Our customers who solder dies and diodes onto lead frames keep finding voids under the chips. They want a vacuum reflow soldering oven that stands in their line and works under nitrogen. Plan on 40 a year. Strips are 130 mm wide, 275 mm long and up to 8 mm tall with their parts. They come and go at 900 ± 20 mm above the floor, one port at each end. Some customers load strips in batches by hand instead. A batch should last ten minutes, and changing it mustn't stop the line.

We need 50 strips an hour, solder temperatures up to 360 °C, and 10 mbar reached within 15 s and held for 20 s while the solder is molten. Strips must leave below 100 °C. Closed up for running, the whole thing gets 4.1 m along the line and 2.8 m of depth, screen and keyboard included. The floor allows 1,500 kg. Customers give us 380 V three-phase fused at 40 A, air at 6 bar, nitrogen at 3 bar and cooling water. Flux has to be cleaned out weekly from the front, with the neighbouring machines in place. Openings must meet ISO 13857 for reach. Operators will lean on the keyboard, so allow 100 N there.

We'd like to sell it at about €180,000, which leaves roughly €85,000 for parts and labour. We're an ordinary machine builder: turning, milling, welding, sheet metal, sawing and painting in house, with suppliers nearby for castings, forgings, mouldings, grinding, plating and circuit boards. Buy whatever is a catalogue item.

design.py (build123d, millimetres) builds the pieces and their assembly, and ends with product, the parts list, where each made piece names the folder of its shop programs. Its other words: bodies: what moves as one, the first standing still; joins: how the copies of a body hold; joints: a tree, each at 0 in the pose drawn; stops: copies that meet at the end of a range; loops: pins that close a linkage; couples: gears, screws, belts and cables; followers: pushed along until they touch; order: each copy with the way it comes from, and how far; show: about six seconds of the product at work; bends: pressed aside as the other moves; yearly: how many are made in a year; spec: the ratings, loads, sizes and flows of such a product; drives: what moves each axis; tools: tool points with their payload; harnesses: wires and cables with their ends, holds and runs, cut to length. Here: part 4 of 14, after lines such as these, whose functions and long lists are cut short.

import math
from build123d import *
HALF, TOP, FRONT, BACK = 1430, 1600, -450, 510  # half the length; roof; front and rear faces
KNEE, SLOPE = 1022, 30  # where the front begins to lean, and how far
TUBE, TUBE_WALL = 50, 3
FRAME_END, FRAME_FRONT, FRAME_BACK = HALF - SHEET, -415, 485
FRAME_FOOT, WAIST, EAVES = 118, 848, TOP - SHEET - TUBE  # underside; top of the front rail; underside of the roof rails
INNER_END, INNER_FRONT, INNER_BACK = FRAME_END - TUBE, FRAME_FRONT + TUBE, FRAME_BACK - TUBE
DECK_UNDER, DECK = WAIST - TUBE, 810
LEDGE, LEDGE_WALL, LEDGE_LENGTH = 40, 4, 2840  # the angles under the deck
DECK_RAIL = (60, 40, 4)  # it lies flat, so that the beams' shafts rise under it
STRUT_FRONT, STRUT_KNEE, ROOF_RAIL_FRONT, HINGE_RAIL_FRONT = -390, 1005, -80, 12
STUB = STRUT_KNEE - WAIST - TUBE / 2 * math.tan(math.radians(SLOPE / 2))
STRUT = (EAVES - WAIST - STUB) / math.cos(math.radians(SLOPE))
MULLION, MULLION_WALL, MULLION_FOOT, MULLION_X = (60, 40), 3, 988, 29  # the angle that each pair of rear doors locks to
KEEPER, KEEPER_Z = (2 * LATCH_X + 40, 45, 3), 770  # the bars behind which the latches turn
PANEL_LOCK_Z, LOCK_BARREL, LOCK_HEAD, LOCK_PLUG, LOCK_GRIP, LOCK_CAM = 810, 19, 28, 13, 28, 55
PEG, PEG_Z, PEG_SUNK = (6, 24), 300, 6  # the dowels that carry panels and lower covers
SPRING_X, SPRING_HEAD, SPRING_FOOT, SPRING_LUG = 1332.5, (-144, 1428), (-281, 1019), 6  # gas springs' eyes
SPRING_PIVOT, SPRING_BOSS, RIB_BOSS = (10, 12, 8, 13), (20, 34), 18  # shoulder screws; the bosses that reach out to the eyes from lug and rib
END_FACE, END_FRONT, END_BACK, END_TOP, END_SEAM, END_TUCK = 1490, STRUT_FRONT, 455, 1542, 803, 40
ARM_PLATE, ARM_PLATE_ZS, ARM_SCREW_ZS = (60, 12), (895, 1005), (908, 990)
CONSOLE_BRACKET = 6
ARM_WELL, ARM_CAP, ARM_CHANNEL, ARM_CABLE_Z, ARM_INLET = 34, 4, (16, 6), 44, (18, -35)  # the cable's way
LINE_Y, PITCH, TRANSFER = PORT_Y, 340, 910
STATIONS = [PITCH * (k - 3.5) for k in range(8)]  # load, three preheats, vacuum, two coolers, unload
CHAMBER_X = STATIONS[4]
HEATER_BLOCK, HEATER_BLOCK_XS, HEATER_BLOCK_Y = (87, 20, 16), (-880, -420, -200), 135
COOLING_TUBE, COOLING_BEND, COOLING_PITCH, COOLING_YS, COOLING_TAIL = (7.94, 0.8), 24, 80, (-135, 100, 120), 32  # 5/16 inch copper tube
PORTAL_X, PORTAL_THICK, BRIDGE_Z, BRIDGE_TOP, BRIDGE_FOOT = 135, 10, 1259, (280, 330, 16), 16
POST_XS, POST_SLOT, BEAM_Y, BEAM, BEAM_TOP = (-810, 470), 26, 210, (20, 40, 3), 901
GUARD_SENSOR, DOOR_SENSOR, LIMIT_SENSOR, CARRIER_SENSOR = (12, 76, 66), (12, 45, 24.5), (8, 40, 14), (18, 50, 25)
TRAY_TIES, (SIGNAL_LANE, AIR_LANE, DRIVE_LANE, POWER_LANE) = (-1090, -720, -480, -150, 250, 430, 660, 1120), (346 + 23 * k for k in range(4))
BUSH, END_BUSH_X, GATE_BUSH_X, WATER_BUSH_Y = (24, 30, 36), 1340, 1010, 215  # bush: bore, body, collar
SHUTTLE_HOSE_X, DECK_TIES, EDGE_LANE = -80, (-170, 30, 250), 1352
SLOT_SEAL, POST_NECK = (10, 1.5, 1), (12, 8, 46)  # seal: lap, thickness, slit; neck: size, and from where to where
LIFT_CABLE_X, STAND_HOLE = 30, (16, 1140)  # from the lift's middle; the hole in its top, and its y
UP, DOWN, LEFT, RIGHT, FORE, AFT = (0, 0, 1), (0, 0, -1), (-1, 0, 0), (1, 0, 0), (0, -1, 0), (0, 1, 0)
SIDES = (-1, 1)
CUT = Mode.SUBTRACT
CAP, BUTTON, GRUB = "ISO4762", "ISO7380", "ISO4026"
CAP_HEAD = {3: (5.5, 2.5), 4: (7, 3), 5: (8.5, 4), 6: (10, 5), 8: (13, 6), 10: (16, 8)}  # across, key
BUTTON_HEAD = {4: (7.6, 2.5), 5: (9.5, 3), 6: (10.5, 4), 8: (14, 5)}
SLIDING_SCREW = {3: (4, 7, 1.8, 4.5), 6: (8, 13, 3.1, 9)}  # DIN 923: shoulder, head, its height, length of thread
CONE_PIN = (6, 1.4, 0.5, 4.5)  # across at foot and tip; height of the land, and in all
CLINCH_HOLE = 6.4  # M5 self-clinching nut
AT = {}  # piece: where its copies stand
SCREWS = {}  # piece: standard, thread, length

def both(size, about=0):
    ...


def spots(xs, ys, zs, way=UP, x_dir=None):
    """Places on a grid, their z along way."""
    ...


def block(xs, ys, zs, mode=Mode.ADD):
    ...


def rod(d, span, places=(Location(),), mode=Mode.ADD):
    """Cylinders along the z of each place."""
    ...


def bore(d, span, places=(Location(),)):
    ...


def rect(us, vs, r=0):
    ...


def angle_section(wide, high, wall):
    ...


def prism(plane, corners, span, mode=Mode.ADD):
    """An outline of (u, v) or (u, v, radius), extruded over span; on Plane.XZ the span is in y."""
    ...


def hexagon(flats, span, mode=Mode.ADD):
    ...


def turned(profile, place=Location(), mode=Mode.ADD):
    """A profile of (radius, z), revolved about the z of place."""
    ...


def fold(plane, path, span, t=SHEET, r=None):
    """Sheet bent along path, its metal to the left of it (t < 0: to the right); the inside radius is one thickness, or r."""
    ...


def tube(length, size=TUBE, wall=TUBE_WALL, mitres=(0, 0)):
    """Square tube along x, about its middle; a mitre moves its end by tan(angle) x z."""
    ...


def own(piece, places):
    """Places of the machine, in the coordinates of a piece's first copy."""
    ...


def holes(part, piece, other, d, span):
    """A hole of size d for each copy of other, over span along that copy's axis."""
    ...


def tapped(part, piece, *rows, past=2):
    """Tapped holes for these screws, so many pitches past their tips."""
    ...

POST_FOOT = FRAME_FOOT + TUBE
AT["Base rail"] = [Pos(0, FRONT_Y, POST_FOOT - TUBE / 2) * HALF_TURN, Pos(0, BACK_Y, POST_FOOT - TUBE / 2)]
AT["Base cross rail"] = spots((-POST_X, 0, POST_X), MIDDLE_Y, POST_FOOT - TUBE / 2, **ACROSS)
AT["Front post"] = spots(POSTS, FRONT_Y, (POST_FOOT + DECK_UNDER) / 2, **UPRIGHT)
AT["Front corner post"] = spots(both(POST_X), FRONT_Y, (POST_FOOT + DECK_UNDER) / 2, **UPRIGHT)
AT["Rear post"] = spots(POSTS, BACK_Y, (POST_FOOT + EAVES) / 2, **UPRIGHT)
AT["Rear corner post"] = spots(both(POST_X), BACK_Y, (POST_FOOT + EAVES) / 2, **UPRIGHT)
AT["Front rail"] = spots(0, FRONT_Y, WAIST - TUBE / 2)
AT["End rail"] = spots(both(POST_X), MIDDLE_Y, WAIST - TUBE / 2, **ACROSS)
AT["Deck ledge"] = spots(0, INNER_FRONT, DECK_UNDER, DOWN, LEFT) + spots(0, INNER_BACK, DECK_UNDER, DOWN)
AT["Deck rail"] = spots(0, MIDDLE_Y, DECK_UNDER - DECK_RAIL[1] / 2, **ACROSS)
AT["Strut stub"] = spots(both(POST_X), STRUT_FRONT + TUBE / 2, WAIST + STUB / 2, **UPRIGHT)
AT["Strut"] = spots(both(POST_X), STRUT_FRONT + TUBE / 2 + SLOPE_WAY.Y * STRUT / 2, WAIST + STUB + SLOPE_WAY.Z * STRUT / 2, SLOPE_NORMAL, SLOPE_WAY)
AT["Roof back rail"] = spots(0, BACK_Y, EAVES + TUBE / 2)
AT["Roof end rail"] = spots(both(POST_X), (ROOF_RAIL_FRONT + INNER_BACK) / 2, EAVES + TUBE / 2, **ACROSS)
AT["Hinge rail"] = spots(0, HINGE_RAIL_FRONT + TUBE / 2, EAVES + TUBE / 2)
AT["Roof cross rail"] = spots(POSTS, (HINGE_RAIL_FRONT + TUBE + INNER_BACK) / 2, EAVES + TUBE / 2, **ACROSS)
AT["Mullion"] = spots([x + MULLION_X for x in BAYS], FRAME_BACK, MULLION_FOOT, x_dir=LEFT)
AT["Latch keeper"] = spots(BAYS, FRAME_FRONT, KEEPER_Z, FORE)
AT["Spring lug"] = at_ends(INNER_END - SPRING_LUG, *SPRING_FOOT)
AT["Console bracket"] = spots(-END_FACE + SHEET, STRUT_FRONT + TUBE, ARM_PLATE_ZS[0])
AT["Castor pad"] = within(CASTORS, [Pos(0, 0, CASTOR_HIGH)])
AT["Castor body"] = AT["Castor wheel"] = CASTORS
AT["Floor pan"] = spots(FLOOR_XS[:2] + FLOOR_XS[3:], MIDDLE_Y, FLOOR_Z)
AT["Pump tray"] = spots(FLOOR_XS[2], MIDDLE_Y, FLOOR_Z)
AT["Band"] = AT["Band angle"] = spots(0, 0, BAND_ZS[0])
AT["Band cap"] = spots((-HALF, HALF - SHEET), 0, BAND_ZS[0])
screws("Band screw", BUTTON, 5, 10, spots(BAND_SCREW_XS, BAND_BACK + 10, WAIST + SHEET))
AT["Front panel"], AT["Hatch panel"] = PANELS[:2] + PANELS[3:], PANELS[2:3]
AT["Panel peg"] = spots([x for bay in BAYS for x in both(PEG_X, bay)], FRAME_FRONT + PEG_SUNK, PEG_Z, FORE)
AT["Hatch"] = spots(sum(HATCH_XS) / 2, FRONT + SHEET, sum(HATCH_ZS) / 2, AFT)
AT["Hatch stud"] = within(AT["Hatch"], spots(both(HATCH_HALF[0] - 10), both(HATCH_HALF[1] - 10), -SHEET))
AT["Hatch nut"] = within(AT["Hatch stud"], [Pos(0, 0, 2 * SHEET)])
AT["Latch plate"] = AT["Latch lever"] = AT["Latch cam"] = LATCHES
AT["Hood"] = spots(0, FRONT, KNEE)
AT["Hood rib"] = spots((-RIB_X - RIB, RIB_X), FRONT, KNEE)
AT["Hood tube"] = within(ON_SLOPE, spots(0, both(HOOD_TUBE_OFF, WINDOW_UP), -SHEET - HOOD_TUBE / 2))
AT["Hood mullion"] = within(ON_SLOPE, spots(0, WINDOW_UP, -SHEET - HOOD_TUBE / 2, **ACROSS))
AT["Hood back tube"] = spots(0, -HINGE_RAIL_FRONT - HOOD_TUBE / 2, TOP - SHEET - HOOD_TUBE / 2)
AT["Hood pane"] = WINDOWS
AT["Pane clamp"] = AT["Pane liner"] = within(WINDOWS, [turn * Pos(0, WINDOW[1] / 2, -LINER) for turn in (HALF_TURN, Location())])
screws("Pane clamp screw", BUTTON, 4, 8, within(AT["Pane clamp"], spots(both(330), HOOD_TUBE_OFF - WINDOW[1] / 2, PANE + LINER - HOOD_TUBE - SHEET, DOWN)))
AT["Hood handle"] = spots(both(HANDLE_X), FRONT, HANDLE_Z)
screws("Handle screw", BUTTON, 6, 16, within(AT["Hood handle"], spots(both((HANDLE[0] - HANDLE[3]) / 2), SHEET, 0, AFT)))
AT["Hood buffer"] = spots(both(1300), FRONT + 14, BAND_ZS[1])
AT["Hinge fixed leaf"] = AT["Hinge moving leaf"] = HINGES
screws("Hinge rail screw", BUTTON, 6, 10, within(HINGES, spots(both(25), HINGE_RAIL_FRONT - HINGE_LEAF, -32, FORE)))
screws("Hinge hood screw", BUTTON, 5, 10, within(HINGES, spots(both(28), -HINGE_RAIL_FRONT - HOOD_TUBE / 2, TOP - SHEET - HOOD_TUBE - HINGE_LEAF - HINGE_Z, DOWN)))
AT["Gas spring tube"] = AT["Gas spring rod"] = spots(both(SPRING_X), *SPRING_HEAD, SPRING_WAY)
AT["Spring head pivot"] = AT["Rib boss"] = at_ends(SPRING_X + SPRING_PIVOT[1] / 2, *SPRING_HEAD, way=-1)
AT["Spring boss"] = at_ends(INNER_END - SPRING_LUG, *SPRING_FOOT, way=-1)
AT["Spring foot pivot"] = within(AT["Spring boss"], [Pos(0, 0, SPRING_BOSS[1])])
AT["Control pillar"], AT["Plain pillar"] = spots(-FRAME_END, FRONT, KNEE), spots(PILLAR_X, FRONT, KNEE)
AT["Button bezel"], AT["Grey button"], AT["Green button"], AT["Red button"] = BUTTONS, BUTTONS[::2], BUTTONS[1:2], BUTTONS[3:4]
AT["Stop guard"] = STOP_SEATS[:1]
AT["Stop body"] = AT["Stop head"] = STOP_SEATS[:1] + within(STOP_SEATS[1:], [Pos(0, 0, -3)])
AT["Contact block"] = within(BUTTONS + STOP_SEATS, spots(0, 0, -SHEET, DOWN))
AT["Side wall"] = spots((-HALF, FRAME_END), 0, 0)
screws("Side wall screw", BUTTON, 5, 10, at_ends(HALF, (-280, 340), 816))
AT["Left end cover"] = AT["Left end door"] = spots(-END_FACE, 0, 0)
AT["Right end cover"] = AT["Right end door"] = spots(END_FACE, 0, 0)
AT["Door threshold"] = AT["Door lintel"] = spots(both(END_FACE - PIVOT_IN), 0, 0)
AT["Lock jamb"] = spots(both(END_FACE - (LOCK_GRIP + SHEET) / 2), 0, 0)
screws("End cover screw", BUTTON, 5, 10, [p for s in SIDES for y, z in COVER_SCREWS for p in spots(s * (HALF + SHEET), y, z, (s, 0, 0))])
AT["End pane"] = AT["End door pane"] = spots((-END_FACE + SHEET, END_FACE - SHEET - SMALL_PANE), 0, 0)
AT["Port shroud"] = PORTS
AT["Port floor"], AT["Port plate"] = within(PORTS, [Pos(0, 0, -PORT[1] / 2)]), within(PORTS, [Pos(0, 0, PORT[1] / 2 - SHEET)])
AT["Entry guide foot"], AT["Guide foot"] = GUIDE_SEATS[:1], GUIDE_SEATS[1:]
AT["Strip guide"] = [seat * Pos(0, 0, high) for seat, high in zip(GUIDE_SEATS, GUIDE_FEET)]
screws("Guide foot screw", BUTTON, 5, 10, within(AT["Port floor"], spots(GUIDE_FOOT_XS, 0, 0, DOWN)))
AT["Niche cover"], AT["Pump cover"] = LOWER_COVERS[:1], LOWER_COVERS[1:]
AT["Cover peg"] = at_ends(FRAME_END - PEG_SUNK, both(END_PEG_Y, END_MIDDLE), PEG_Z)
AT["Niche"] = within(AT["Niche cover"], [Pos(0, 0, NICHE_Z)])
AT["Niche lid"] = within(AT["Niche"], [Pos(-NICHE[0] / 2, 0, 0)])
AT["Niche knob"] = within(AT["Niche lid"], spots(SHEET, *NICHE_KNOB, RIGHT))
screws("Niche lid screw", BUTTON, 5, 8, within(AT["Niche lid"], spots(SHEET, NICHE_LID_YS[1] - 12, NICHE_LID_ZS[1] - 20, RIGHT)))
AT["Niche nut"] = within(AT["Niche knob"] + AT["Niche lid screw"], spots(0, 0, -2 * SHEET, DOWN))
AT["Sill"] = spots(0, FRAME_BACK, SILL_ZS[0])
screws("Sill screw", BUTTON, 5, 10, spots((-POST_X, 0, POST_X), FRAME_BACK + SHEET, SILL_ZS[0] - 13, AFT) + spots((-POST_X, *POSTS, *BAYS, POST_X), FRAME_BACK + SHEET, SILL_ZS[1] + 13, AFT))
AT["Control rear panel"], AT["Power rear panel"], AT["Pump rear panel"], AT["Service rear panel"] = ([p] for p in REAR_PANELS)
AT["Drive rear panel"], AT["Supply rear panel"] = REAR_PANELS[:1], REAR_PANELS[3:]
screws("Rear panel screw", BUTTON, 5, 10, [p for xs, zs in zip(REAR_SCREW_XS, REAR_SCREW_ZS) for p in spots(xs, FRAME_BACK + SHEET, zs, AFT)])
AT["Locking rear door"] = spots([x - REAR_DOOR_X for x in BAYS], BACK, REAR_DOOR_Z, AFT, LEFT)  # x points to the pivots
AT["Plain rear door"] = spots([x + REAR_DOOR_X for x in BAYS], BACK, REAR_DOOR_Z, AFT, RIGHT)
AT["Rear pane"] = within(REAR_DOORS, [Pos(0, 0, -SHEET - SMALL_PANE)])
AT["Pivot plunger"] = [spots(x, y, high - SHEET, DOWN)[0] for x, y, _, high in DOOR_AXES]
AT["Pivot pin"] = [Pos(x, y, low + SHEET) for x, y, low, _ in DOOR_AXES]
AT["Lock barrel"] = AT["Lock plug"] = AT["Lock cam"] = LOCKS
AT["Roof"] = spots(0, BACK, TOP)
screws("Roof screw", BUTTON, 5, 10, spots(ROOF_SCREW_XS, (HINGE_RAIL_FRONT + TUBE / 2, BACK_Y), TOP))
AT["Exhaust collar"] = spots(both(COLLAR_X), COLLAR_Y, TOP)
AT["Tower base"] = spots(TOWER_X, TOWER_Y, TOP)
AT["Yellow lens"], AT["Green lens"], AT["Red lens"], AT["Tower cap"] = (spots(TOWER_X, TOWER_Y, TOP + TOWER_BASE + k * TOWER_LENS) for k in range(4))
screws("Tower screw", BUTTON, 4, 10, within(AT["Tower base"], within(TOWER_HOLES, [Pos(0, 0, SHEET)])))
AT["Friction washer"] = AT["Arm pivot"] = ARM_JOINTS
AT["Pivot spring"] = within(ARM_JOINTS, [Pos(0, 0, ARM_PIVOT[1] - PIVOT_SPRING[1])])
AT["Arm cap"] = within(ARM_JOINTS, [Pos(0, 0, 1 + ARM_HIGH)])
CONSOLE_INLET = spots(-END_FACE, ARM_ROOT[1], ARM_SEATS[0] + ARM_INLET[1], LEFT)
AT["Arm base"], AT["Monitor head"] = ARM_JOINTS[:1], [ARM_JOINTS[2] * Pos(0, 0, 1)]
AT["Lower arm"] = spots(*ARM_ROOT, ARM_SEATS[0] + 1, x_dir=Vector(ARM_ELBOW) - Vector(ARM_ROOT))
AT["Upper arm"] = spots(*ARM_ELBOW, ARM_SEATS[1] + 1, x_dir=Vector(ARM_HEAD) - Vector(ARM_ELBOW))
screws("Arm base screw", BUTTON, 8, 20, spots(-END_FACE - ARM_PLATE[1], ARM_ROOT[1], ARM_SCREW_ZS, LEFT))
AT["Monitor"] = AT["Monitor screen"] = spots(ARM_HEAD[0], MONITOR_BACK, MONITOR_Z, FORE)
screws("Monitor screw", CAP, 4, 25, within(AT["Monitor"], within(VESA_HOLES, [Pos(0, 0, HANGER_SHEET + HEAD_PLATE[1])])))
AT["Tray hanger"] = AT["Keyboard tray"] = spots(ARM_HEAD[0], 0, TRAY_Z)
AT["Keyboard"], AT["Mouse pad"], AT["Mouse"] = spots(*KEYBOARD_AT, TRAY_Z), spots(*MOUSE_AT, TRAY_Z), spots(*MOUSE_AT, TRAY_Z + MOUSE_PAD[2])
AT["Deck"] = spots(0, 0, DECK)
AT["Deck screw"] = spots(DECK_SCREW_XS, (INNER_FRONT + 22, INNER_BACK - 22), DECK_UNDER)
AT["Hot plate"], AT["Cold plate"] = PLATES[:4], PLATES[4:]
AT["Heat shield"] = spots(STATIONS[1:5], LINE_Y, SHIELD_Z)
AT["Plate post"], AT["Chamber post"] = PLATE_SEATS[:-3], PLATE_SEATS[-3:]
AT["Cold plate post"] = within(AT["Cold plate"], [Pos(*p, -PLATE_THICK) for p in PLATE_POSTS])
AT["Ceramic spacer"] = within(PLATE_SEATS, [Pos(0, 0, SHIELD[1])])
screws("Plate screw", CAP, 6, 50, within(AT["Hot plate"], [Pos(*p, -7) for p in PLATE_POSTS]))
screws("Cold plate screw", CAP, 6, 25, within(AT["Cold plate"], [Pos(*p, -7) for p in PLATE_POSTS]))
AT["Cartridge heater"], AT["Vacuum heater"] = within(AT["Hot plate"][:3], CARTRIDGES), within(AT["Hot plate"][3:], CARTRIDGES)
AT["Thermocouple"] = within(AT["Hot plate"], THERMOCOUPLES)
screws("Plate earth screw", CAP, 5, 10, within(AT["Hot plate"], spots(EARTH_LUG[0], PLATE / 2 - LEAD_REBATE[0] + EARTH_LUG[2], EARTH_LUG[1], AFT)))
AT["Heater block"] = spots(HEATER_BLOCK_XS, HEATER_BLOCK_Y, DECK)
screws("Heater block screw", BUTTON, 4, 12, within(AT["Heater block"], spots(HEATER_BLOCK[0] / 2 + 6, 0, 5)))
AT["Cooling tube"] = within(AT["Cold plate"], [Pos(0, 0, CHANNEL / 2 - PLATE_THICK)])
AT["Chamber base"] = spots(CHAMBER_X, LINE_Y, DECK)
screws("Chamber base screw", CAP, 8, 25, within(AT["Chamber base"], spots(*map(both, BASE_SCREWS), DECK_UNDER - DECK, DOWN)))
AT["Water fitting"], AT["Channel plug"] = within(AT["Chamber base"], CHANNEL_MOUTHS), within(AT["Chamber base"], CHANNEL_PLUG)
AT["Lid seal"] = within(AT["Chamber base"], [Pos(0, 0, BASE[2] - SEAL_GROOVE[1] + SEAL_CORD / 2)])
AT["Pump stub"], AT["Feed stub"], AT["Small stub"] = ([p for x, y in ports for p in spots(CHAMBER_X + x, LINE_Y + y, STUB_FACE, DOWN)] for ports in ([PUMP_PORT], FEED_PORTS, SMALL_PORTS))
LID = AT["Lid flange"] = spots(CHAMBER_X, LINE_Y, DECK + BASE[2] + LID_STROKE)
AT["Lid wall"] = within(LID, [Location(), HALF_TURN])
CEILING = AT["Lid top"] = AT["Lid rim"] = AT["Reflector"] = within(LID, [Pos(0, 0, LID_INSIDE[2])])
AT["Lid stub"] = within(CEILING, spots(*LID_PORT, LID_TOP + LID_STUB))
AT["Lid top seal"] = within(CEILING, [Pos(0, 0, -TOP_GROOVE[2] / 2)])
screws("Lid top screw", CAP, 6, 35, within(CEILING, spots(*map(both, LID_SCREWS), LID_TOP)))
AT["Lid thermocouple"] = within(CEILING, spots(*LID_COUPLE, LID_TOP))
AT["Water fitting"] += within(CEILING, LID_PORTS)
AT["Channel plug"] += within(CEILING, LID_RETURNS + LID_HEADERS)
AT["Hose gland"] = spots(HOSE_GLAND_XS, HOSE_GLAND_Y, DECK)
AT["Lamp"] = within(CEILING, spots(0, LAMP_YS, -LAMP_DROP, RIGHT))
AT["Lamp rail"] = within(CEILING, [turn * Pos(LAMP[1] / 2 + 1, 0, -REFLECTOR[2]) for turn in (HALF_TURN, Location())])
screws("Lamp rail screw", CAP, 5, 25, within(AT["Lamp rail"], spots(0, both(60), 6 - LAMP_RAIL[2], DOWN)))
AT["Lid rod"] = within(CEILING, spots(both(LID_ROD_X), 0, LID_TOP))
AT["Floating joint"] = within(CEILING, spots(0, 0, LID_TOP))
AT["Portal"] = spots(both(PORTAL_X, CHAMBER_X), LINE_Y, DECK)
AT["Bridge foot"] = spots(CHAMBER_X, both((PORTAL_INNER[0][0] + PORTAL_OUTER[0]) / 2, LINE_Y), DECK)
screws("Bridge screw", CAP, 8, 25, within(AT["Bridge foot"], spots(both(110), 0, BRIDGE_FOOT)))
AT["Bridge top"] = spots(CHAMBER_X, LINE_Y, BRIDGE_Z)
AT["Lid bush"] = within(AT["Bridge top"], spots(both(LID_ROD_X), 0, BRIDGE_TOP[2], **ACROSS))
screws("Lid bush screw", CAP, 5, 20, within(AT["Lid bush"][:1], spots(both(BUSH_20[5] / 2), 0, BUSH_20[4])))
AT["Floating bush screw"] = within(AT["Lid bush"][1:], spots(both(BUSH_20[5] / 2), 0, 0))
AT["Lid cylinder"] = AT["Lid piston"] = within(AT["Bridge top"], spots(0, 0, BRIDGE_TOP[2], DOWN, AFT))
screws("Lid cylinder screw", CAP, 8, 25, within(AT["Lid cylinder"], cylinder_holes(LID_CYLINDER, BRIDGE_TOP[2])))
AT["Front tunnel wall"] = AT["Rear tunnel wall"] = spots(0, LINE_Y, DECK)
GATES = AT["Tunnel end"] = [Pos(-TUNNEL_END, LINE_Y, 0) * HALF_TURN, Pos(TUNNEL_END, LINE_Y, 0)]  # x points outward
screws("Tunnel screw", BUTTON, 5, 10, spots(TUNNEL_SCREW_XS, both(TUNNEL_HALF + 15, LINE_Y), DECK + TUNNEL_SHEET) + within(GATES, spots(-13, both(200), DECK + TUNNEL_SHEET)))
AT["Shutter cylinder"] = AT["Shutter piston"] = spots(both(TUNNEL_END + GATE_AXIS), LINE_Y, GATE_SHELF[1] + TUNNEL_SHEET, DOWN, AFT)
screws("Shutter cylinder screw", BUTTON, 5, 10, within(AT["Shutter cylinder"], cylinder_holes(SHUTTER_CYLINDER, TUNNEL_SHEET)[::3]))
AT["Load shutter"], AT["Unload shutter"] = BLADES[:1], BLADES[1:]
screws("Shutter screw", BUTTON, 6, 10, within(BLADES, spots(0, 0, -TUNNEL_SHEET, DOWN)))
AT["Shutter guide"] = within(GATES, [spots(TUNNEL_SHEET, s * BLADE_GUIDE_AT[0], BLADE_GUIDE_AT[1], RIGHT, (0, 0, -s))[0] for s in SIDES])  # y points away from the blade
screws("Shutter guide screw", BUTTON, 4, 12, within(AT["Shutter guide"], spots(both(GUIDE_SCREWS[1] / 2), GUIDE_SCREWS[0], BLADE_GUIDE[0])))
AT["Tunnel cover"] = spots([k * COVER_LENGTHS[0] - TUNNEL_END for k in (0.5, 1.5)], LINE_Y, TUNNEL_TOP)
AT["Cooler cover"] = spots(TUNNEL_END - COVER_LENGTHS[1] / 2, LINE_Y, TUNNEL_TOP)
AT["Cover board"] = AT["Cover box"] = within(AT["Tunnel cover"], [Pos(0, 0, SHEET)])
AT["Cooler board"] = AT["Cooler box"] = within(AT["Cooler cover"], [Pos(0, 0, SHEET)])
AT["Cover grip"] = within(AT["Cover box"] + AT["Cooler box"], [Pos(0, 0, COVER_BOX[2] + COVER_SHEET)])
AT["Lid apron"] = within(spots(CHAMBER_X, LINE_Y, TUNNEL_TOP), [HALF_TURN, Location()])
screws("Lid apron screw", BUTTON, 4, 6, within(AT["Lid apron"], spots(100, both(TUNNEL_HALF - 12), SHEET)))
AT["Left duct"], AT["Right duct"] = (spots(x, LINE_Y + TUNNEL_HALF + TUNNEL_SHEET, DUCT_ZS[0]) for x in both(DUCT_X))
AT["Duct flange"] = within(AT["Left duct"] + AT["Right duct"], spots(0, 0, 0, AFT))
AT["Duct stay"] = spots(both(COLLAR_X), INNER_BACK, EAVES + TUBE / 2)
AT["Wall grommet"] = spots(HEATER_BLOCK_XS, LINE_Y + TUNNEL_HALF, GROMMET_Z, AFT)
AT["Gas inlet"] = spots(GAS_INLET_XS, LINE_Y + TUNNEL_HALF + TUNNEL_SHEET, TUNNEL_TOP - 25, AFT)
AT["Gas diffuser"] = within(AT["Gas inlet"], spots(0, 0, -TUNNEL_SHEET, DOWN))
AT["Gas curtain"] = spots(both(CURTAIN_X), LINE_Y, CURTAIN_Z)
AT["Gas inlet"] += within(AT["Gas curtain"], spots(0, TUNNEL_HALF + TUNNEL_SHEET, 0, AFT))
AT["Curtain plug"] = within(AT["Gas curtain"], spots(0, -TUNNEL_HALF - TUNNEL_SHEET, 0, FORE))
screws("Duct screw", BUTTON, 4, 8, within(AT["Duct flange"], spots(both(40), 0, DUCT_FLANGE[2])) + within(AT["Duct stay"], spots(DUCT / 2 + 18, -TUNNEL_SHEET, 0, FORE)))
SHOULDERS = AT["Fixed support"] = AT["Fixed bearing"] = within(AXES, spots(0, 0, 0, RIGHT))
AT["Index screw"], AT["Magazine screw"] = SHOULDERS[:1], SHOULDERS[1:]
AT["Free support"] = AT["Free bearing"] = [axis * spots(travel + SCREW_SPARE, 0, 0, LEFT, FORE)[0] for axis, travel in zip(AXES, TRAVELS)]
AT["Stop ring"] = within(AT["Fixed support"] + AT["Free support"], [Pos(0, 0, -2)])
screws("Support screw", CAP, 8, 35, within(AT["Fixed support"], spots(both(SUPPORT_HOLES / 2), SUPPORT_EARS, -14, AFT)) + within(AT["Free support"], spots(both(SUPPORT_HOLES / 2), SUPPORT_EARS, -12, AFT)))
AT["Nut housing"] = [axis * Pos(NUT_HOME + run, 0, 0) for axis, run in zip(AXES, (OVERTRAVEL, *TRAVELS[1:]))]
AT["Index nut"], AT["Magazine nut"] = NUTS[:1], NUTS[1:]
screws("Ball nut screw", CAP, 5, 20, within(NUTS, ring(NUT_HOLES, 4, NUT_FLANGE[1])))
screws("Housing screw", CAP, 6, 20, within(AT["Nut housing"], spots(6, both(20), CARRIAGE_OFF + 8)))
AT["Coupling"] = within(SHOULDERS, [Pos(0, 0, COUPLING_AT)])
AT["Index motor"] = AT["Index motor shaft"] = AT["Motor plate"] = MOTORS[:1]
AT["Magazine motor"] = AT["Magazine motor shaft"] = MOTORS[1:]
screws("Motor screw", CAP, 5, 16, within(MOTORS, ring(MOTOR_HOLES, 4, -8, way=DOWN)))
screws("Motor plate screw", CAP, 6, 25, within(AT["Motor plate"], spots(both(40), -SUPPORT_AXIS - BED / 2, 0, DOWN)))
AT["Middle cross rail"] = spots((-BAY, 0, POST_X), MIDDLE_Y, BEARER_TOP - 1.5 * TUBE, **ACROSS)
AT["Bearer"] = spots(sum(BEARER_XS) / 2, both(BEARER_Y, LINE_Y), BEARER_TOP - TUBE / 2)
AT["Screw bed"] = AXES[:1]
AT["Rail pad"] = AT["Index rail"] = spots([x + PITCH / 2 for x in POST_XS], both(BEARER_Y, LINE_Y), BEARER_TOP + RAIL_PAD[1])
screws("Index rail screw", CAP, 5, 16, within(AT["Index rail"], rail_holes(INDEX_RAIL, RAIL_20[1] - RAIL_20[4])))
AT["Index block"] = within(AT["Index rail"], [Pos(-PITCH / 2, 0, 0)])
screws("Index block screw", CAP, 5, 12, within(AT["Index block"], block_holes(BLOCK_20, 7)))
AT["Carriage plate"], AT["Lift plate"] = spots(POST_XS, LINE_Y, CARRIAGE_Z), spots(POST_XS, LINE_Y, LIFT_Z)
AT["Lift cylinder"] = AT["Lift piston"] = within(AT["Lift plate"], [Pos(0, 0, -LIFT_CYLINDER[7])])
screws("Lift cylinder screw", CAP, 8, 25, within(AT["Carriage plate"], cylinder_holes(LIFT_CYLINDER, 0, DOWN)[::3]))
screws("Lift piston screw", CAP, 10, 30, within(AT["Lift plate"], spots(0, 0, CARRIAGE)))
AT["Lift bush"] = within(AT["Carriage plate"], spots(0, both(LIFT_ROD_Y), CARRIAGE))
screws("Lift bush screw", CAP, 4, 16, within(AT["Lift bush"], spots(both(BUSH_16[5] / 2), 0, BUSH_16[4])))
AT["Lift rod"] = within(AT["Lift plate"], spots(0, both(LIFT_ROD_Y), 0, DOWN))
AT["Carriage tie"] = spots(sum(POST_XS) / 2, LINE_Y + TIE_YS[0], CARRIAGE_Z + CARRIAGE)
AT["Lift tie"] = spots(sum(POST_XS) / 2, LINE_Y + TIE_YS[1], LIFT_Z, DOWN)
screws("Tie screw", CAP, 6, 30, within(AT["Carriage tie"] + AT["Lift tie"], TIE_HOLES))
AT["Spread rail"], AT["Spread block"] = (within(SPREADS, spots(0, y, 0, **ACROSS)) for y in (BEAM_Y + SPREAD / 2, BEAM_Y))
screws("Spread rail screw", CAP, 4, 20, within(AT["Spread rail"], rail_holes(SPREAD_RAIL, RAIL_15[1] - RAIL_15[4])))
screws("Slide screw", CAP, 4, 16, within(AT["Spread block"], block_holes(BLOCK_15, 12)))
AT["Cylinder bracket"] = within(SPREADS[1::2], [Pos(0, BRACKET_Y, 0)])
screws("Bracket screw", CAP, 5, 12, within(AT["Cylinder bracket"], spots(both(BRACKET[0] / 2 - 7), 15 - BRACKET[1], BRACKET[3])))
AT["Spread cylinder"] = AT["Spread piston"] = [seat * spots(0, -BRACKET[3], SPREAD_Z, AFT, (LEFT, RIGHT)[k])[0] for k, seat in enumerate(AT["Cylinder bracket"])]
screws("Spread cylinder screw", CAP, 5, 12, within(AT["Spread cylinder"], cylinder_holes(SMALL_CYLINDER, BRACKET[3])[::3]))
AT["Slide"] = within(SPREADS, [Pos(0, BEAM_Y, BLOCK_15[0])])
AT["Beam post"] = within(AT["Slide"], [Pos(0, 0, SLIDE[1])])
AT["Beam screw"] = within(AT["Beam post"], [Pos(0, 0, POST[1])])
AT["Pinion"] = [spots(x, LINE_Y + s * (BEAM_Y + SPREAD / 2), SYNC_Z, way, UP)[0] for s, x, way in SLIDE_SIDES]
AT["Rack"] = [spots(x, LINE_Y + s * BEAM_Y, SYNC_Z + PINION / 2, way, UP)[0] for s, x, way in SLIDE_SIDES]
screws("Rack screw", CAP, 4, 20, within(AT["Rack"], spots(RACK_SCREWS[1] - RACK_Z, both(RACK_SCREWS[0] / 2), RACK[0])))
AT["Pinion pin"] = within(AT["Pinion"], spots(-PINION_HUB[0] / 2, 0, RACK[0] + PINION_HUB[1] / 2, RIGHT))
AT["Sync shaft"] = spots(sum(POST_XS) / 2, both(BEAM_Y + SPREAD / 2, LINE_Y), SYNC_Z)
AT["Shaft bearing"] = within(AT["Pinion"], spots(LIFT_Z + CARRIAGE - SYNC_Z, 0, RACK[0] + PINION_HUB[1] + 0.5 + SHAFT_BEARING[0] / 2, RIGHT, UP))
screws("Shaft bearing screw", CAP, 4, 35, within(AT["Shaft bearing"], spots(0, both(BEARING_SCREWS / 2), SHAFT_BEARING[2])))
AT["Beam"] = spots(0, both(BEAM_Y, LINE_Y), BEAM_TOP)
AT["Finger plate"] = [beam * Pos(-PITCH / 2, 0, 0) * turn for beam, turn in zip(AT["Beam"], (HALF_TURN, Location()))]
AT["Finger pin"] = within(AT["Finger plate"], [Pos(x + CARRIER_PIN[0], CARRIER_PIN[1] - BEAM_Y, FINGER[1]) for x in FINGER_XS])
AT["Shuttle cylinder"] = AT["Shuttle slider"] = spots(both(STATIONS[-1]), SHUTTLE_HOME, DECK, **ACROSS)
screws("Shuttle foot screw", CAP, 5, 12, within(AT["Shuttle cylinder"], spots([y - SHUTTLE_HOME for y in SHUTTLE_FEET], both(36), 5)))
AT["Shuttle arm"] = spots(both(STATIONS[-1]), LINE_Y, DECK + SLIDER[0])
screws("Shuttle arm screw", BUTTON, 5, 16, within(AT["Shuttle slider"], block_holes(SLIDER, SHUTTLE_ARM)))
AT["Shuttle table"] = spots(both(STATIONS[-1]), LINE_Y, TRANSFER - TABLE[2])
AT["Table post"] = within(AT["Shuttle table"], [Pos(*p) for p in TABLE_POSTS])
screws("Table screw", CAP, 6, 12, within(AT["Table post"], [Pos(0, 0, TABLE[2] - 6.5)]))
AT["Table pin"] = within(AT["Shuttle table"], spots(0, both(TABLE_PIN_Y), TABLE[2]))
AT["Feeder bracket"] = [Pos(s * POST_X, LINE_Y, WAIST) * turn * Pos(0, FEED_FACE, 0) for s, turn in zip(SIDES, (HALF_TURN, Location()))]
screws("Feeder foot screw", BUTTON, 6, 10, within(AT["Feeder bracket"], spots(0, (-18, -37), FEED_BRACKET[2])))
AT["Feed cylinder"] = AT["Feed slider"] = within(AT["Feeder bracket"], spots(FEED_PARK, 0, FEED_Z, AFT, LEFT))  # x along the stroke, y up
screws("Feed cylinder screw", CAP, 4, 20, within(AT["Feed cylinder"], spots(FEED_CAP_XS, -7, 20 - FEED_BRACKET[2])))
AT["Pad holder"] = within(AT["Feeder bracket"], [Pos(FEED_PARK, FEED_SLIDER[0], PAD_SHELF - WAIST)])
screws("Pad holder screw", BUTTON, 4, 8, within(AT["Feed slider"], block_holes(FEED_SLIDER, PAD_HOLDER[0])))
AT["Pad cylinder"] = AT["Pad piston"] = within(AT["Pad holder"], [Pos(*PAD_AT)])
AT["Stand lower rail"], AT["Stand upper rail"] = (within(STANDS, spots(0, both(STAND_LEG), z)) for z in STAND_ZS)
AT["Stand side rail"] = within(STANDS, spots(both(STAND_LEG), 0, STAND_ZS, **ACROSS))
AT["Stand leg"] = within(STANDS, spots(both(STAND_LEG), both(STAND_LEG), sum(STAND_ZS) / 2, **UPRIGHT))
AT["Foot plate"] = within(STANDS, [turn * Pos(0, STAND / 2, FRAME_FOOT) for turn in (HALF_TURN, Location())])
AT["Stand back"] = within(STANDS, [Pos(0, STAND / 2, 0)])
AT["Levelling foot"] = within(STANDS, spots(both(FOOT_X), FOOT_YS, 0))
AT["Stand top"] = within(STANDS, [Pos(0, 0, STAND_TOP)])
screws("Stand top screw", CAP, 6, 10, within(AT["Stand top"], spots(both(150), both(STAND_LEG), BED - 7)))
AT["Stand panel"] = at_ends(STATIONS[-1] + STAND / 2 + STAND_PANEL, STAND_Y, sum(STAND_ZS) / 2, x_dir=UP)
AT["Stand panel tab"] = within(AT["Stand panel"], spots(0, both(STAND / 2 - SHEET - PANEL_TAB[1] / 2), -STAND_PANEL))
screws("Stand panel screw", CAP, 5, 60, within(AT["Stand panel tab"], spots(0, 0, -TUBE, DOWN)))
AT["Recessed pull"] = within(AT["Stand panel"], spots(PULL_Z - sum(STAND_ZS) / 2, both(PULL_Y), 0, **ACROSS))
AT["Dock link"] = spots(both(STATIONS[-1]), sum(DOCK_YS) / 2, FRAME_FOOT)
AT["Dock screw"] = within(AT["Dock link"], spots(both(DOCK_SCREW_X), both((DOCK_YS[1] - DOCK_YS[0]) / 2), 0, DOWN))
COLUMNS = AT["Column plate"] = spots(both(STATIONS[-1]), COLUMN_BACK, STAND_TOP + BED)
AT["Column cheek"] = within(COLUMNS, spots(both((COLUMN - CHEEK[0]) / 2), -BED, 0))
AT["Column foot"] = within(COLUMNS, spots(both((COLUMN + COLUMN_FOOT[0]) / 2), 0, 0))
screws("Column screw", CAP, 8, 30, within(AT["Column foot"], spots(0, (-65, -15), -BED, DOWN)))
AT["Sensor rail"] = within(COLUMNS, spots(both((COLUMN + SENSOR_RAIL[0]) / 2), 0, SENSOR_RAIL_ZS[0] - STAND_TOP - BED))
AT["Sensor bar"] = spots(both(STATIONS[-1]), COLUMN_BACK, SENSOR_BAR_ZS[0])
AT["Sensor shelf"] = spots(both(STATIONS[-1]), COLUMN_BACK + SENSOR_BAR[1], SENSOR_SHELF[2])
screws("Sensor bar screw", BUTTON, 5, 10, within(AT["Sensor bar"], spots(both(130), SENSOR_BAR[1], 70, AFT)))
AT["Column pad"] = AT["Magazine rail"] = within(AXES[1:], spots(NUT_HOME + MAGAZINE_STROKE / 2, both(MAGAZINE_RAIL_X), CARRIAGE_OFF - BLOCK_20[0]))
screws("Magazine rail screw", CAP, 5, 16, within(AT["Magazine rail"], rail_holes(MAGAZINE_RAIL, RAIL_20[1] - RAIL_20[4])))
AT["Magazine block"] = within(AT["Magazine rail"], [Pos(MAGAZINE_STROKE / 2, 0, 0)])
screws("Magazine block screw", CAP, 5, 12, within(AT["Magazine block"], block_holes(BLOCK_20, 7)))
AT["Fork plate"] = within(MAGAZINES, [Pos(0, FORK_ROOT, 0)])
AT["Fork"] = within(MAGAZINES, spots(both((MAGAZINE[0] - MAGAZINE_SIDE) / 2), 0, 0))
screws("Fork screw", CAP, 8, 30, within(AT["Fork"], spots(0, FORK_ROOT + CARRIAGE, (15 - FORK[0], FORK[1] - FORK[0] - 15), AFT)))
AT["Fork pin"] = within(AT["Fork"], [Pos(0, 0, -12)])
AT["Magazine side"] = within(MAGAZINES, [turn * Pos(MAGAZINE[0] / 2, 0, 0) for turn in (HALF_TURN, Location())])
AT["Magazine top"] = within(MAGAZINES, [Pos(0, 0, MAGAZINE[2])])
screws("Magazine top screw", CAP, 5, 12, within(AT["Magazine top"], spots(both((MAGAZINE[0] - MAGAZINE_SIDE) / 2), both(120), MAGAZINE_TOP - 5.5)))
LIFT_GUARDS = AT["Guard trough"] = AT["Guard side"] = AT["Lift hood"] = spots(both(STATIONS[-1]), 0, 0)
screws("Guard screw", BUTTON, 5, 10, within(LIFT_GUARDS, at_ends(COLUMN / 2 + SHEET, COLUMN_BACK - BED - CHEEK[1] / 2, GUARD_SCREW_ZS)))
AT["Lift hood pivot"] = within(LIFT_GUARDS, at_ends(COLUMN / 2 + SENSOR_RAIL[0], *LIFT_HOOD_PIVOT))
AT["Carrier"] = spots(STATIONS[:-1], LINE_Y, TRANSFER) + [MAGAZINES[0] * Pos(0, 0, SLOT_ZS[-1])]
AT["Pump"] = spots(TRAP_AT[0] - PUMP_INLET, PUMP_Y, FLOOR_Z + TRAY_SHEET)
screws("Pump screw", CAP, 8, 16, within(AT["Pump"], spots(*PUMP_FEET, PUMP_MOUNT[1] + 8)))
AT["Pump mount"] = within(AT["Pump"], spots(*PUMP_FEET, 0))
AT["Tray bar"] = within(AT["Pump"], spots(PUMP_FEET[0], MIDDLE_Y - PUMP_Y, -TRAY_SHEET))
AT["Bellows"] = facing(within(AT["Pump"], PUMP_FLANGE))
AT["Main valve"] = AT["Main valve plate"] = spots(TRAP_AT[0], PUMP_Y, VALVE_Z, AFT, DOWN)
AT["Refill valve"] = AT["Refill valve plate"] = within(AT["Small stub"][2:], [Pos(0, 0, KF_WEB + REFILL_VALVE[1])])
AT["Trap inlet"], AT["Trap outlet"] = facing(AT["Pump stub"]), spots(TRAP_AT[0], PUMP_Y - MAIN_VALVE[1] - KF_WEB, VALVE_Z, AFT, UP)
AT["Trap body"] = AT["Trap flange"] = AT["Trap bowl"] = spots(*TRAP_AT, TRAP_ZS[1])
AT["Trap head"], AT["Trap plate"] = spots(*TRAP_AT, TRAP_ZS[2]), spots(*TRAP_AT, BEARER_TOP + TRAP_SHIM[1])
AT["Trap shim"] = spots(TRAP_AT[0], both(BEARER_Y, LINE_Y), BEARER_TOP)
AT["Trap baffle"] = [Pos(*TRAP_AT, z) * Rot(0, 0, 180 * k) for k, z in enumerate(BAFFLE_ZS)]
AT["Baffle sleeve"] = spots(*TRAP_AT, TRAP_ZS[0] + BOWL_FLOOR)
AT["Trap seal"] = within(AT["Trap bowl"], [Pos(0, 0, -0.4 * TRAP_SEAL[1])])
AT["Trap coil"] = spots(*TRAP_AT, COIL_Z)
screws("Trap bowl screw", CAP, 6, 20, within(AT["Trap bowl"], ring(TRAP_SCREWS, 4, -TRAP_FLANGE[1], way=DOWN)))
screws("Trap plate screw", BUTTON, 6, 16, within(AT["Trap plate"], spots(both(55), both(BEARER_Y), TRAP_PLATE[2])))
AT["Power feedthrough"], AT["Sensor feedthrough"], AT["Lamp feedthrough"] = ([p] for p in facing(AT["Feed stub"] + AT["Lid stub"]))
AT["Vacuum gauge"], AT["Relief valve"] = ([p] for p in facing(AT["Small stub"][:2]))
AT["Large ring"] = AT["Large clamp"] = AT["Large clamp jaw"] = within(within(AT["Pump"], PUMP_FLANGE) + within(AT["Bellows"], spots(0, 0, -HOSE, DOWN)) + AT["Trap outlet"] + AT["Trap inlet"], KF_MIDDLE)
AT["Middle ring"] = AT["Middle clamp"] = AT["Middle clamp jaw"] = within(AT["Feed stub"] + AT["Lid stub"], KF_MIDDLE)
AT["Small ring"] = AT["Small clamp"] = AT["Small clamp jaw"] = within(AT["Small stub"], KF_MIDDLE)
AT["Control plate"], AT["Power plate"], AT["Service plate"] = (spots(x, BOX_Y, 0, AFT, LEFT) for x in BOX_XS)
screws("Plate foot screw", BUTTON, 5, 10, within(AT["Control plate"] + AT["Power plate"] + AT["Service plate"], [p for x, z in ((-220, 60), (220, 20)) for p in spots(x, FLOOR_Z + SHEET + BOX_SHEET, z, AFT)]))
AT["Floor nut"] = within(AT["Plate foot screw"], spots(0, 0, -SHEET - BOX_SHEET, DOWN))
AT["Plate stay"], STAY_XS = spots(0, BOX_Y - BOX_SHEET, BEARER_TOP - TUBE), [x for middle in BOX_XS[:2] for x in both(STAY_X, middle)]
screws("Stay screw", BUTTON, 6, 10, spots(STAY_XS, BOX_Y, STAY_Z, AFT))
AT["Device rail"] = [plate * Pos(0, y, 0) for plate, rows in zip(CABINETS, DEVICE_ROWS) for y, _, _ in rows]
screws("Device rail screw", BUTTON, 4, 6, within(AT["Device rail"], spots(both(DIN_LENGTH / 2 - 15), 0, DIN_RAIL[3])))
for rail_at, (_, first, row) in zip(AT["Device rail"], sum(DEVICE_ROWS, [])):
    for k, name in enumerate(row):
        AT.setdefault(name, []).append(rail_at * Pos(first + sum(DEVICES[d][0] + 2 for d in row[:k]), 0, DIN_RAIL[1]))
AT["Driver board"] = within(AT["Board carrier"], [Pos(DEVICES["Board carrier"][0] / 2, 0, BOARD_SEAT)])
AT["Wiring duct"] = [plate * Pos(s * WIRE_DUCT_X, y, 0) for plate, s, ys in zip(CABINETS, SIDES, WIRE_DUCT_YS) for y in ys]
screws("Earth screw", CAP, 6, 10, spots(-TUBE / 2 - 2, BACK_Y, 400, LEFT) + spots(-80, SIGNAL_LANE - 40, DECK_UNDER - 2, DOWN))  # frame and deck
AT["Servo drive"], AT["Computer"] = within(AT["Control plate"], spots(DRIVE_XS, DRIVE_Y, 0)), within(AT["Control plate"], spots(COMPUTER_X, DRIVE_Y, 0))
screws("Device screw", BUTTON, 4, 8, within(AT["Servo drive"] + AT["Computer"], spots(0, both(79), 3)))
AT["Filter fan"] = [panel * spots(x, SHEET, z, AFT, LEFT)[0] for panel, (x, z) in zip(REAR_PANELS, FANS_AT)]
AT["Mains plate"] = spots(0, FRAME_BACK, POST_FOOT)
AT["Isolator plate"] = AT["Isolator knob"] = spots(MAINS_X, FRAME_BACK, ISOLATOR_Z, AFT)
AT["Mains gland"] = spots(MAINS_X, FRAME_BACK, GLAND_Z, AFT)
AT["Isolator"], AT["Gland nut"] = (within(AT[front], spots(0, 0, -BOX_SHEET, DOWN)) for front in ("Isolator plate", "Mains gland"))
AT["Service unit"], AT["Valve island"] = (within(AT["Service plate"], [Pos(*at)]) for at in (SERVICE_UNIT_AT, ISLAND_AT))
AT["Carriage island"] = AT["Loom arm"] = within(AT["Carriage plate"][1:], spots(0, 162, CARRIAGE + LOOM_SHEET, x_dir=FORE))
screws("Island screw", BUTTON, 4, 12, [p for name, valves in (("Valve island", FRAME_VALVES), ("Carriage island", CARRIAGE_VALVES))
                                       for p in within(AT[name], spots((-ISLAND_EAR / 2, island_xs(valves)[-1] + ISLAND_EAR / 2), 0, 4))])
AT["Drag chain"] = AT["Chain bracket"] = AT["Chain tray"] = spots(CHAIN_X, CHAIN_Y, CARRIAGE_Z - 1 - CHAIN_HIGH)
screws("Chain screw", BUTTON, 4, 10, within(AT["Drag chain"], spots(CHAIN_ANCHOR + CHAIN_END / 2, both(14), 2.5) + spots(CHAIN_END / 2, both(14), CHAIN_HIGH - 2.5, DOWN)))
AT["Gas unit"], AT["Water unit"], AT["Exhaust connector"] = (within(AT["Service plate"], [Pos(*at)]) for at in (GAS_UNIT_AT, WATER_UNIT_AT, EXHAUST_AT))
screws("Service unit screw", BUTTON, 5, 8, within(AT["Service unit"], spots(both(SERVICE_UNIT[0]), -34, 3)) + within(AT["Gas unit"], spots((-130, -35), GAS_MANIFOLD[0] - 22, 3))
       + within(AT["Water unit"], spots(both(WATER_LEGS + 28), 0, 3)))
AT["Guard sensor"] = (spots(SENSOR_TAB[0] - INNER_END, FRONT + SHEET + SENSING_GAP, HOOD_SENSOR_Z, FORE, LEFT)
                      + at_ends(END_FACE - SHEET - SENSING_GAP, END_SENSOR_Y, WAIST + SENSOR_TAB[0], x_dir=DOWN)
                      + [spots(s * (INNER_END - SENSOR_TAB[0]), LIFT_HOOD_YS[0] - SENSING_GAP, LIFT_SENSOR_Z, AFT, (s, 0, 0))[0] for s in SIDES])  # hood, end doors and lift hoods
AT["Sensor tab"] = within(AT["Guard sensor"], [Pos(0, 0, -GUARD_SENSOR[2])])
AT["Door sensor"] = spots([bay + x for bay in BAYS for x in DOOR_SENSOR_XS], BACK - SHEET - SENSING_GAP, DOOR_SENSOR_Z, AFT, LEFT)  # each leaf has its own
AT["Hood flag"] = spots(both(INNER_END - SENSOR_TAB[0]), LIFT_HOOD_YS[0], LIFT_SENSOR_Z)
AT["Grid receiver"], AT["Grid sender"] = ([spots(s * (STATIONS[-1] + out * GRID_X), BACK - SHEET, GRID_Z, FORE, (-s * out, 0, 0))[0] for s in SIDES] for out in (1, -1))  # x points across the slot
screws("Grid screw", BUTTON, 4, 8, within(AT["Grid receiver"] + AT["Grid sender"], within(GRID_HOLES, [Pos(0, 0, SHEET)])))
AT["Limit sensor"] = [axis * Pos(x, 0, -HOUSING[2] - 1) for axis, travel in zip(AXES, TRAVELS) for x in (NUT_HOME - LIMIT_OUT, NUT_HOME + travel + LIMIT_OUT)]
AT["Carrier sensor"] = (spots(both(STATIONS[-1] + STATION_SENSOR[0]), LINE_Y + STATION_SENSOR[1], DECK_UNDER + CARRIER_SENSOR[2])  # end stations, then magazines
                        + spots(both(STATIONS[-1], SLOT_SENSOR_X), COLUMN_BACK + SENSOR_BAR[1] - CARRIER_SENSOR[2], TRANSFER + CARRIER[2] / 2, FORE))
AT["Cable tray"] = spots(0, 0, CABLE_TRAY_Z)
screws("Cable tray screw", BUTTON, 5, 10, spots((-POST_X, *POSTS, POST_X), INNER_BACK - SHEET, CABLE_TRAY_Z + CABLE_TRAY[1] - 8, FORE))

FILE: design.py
SHUTTLE_BUSH_XS, PORTAL_XS = [x + SHUTTLE_HOSE_X for x in both(STATIONS[-1])], both(PORTAL_X, CHAMBER_X)
LAMP_BUSH_X = PORTAL_XS[0] + 15
WATER_BUSH_XS = (CHAMBER_X - 110, STATIONS[6] + 1.5 * COOLING_PITCH)
AT["Deck bush"] = spots((*both(END_BUSH_X), *both(GATE_BUSH_X), *SHUTTLE_BUSH_XS, LAMP_BUSH_X, PORTAL_XS[1], *HEATER_BLOCK_XS), AIR_LANE, DECK) + spots(WATER_BUSH_XS, WATER_BUSH_Y, DECK)
AT["Rail bush"] = spots(both(STATIONS[-1] + LIFT_CABLE_X), FRAME_BACK, POST_FOOT - TUBE / 2, AFT)
AT["Slot seal"] = spots(POST_XS, LINE_Y - BEAM_Y, DECK_UNDER, DOWN) + spots(POST_XS, LINE_Y + BEAM_Y, DECK_UNDER - SLOT_SEAL[1])

# ---- Places: like standard parts are one piece, whatever row they stand in
COMMON_SCREWS = {"Sheet screw": (BUTTON, 5, 10), "Short sheet screw": (BUTTON, 5, 8), "Large sheet screw": (BUTTON, 6, 10), "Small sheet screw": (BUTTON, 4, 8),
                 "Short fixing screw": (BUTTON, 4, 6), "Fixing screw": (BUTTON, 4, 10), "Long fixing screw": (BUTTON, 4, 12),
                 "Small block screw": (CAP, 4, 16), "Small rail screw": (CAP, 4, 20), "Mounting screw": (CAP, 4, 25), "Block screw": (CAP, 5, 12), "Rail screw": (CAP, 5, 16),
                 "Small flange screw": (CAP, 5, 20), "Seat screw": (CAP, 6, 20), "Long seat screw": (CAP, 6, 25), "Flange screw": (CAP, 8, 25), "Long flange screw": (CAP, 8, 30)}
COMMON_ROWS = {"Peg": ("Panel peg", "Cover peg"), "Clinch nut": ("Niche nut", "Floor nut"), "Gas spring pivot": ("Spring head pivot", "Spring foot pivot"),
               **{name: [row for row in SCREWS if SCREWS[row] == size] for name, size in COMMON_SCREWS.items()}}
ROW_STARTS = {}  # a row's piece, and how many of its copies come before the row
for name, rows in COMMON_ROWS.items():
    AT[name] = []
    for row in rows:
        ROW_STARTS[row] = name, len(AT[name])
        AT[name] += AT[row]
SCREWS |= COMMON_SCREWS


# ---- Standard parts
def make_screw(standard, d, length):
    with BuildPart() as part:
        shank = [(0, -length), (d / 2 - 0.5, -length), (d / 2, 0.5 - length), (d / 2, 0)]
        if standard == GRUB:
            turned(shank + [(0, 0)])
            hexagon(d / 2, (-d / 2, 0), CUT)
        elif standard == CAP:
            across, key = CAP_HEAD[d]
            turned(shank + [(across / 2, 0), (across / 2, 0.9 * d), (0.45 * across, d), (0, d)])
            hexagon(key, (0.45 * d, d), CUT)
        else:
            across, key = BUTTON_HEAD[d]
            turned(shank + [(across / 2, 0), (across / 2, 0.08 * d), (0.42 * across, 0.33 * d), (0.22 * across, 0.55 * d), (0, 0.55 * d)])
            hexagon(key, (0.15 * d, d), CUT)
    return part.part


def make_nut(d, flats, high):
    with BuildPart() as part:
        hexagon(flats, (0, high))
        bore(d, (0, high))
    return part.part


def make_sleeve(inside, outside, length):
    with BuildPart() as part:
        rod(outside, (0, length))
        bore(inside, (0, length))
    return part.part


def make_pin(d, length):
    with BuildPart() as part:
        rod(d, (0, length))
        chamfer(part.edges().filter_by(GeomType.CIRCLE), d / 10)
    return part.part


def make_clinch_nut():
    with BuildPart() as part:
        turned([(2.5, -0.9), (CLINCH_HOLE / 2, -0.9), (CLINCH_HOLE / 2, 0), (4.35, 0), (4.35, 2), (2.5, 2)])
    return part.part


def make_clinch_stud(d=5, length=10):
    with BuildPart() as part:
        turned([(0, 0), (d / 2, 0), (d / 2, length - 0.12 * d), (0.38 * d, length), (0, length)])
    return part.part


def make_shoulder_screw(d, length, thread, thread_length):
    """ISO 7379; the shoulder seats on z = 0."""
    with BuildPart() as part:
        rod(thread, (-thread_length, 0))
        rod(d, (0, length))
        rod(1.25 * d + 3, (length, length + 0.7 * d))
        hexagon(d / 2, (length + 0.3 * d, length + d), CUT)
    return part.part


def make_sliding_screw(d, length):
    """DIN 923. Its shoulder seats on z = 0; made 0.1 over the nominal length, it leaves a plate of that thickness free to slide."""
    shoulder, head, high, thread = SLIDING_SCREW[d]
    with BuildPart() as part:
        rod(d, (-thread, 0))
        rod(shoulder, (0, length))
        rod(head, (length, length + high))
        block(both(head), both(d / 8), (length + high / 2, length + high), CUT)
    return part.part


def make_cone_pin(d, length):
    """Its cone centres a carrier that lies up to 2.5 off."""
    foot, tip, land, high = CONE_PIN
    with BuildPart() as part:
        turned([(0, -length), (d / 2 - 0.3, -length), (d / 2, 0.3 - length), (d / 2, 0), (foot / 2, 0), (foot / 2, land), (tip / 2, high), (0, high)])
    return part.part


def make_flanged_screw(standard, d, length):
    with BuildPart() as part:
        add(make_screw(standard, d, length))
        rod(2.25 * d, (0, d / 5))
    return part.part


# ---- Frame
def make_base_rail():
    with BuildPart() as part:
        tube(2 * FRAME_END)
        holes(part, "Base rail", "Dock screw", 6, (-TUBE_WALL, 0))  # M6
        holes(part, "Base rail", "Rail bush", BUSH[1], (-TUBE, 0))
    return part.part


def make_cross_rail():
    with BuildPart() as part:
        tube(INNER_BACK - INNER_FRONT)
    return part.part


def make_front_post():
    with BuildPart() as part:
        tube(DECK_UNDER - POST_FOOT)
        holes(part, "Front post", "Panel peg", PEG[0], (0, PEG[1]))
    return part.part


def make_front_corner_post():
    with BuildPart() as part:
        tube(DECK_UNDER - POST_FOOT)
        for pegs in ("Panel peg", "Cover peg"):
            holes(part, "Front corner post", pegs, PEG[0], (0, PEG[1]))
    return part.part


def make_rear_post():
    with BuildPart() as part:
        tube(EAVES - POST_FOOT)
        tapped(part, "Rear post", "Rear panel screw", "Sill screw", "Cable tray screw", "Earth screw")
    return part.part


def make_rear_corner_post():
    with BuildPart() as part:
        tube(EAVES - POST_FOOT)
        tapped(part, "Rear corner post", "Rear panel screw", "Sill screw", "End cover screw", "Cable tray screw")
        holes(part, "Rear corner post", "Cover peg", PEG[0], (0, PEG[1]))
    return part.part


def make_front_rail():
    with BuildPart() as part:
        tube(2 * FRAME_END)
        tapped(part, "Front rail", "Band screw")
    return part.part


def make_end_rail():
    with BuildPart() as part:
        tube(INNER_BACK - INNER_FRONT)
        tapped(part, "End rail", "Side wall screw", "Feeder foot screw")
    return part.part


def make_deck_ledge():
    with BuildPart() as part:
        prism(Plane.YZ, angle_section(LEDGE, LEDGE, LEDGE_WALL), both(LEDGE_LENGTH / 2))
        holes(part, "Deck ledge", "Deck screw", 6, (-12, 0))  # M6
    return part.part


def make_deck_rail():
    """Its ends are notched under the ledges."""
    reach, (wide, high, wall) = (INNER_BACK - INNER_FRONT) / 2, DECK_RAIL
    with BuildPart() as part:
        prism(Plane.YZ, rect(both(wide / 2), both(high / 2), wall + 1), both(reach - LEDGE_WALL))
        prism(Plane.YZ, rect(both(wide / 2 - wall), both(high / 2 - wall), 1), both(reach), CUT)
        for s in SIDES:
            block((s * (reach - LEDGE - 1), s * reach), both(wide), (high / 2 - LEDGE_WALL, high), CUT)
    return part.part


def make_strut_stub():
    with BuildPart() as part:
        tube(STUB, mitres=(0, SLOPE / 2))
        tapped(part, "Strut stub", "End cover screw")
    return part.part


def make_strut():
    with BuildPart() as part:
        tube(STRUT, mitres=(-SLOPE / 2, -SLOPE))
        tapped(part, "Strut", "End cover screw")
    return part.part


def make_roof_back_rail():
    with BuildPart() as part:
        tube(2 * FRAME_END)
        tapped(part, "Roof back rail", "Roof screw", "Duct screw")
    return part.part


def make_roof_end_rail():
    with BuildPart() as part:
        tube(INNER_BACK - ROOF_RAIL_FRONT)
    return part.part


def make_hinge_rail():
    with BuildPart() as part:
        tube(2 * INNER_END)
        tapped(part, "Hinge rail", "Roof screw", "Hinge rail screw")
    return part.part


def make_roof_cross_rail():
    with BuildPart() as part:
        tube(INNER_BACK - HINGE_RAIL_FRONT - TUBE)
    return part.part


def make_mullion():
    with BuildPart() as part:
        prism(Plane.XY, angle_section(*MULLION, MULLION_WALL), (0, EAVES - MULLION_FOOT))
        tapped(part, "Mullion", "Sill screw")
        holes(part, "Mullion", "Door sensor", DOOR_SENSOR[0], (-DOOR_SENSOR[1], 0))  # M12 x 1
    return part.part


def make_latch_keeper():
    with BuildPart() as part:
        prism(Plane.XY, rect(both(KEEPER[0] / 2), (0, KEEPER[1]), 3), (0, KEEPER[2]))
        prism(Plane.XY, rect(both(LOCK_CAM), (PANEL_LOCK_Z - LOCK_BARREL - KEEPER_Z, 2 * KEEPER[1]), 3), (0, KEEPER[2]), CUT)  # behind the lock
    return part.part


def make_spring_lug():
    root = STRUT_FRONT + 25 - SPRING_FOOT[0]
    with BuildPart() as part:
        prism(Plane.XY, [(root, -28), (18, -16, 10), (18, 16, 10), (root, 28)], (0, SPRING_LUG))
    return part.part


def make_spring_boss():
    """Welded on the lug, it carries the gas spring's foot close to its eye."""
    across, length = SPRING_BOSS
    with BuildPart() as part:
        rod(across, (0, length))
        bore(SPRING_PIVOT[2], (length - 18, length))  # M8
    return part.part


def make_console_bracket():
    """It carries the console's arm through the end cover; notched for the strut."""
    high, reach = ARM_PLATE_ZS[1] - ARM_PLATE_ZS[0], END_FACE - HALF
    with BuildPart() as part:
        fold(Plane.XY, [(0, 68), (0, 0), (reach + 40, 0)], (0, high), CONSOLE_BRACKET, r=8)
        block((reach - 4, reach + TUBE), (-1, 7), (high - 20, high), CUT)
        tapped(part, "Console bracket", "Arm base screw")
        bore(ARM_INLET[0], (-10, 0), own("Console bracket", CONSOLE_INLET))
    return part.part
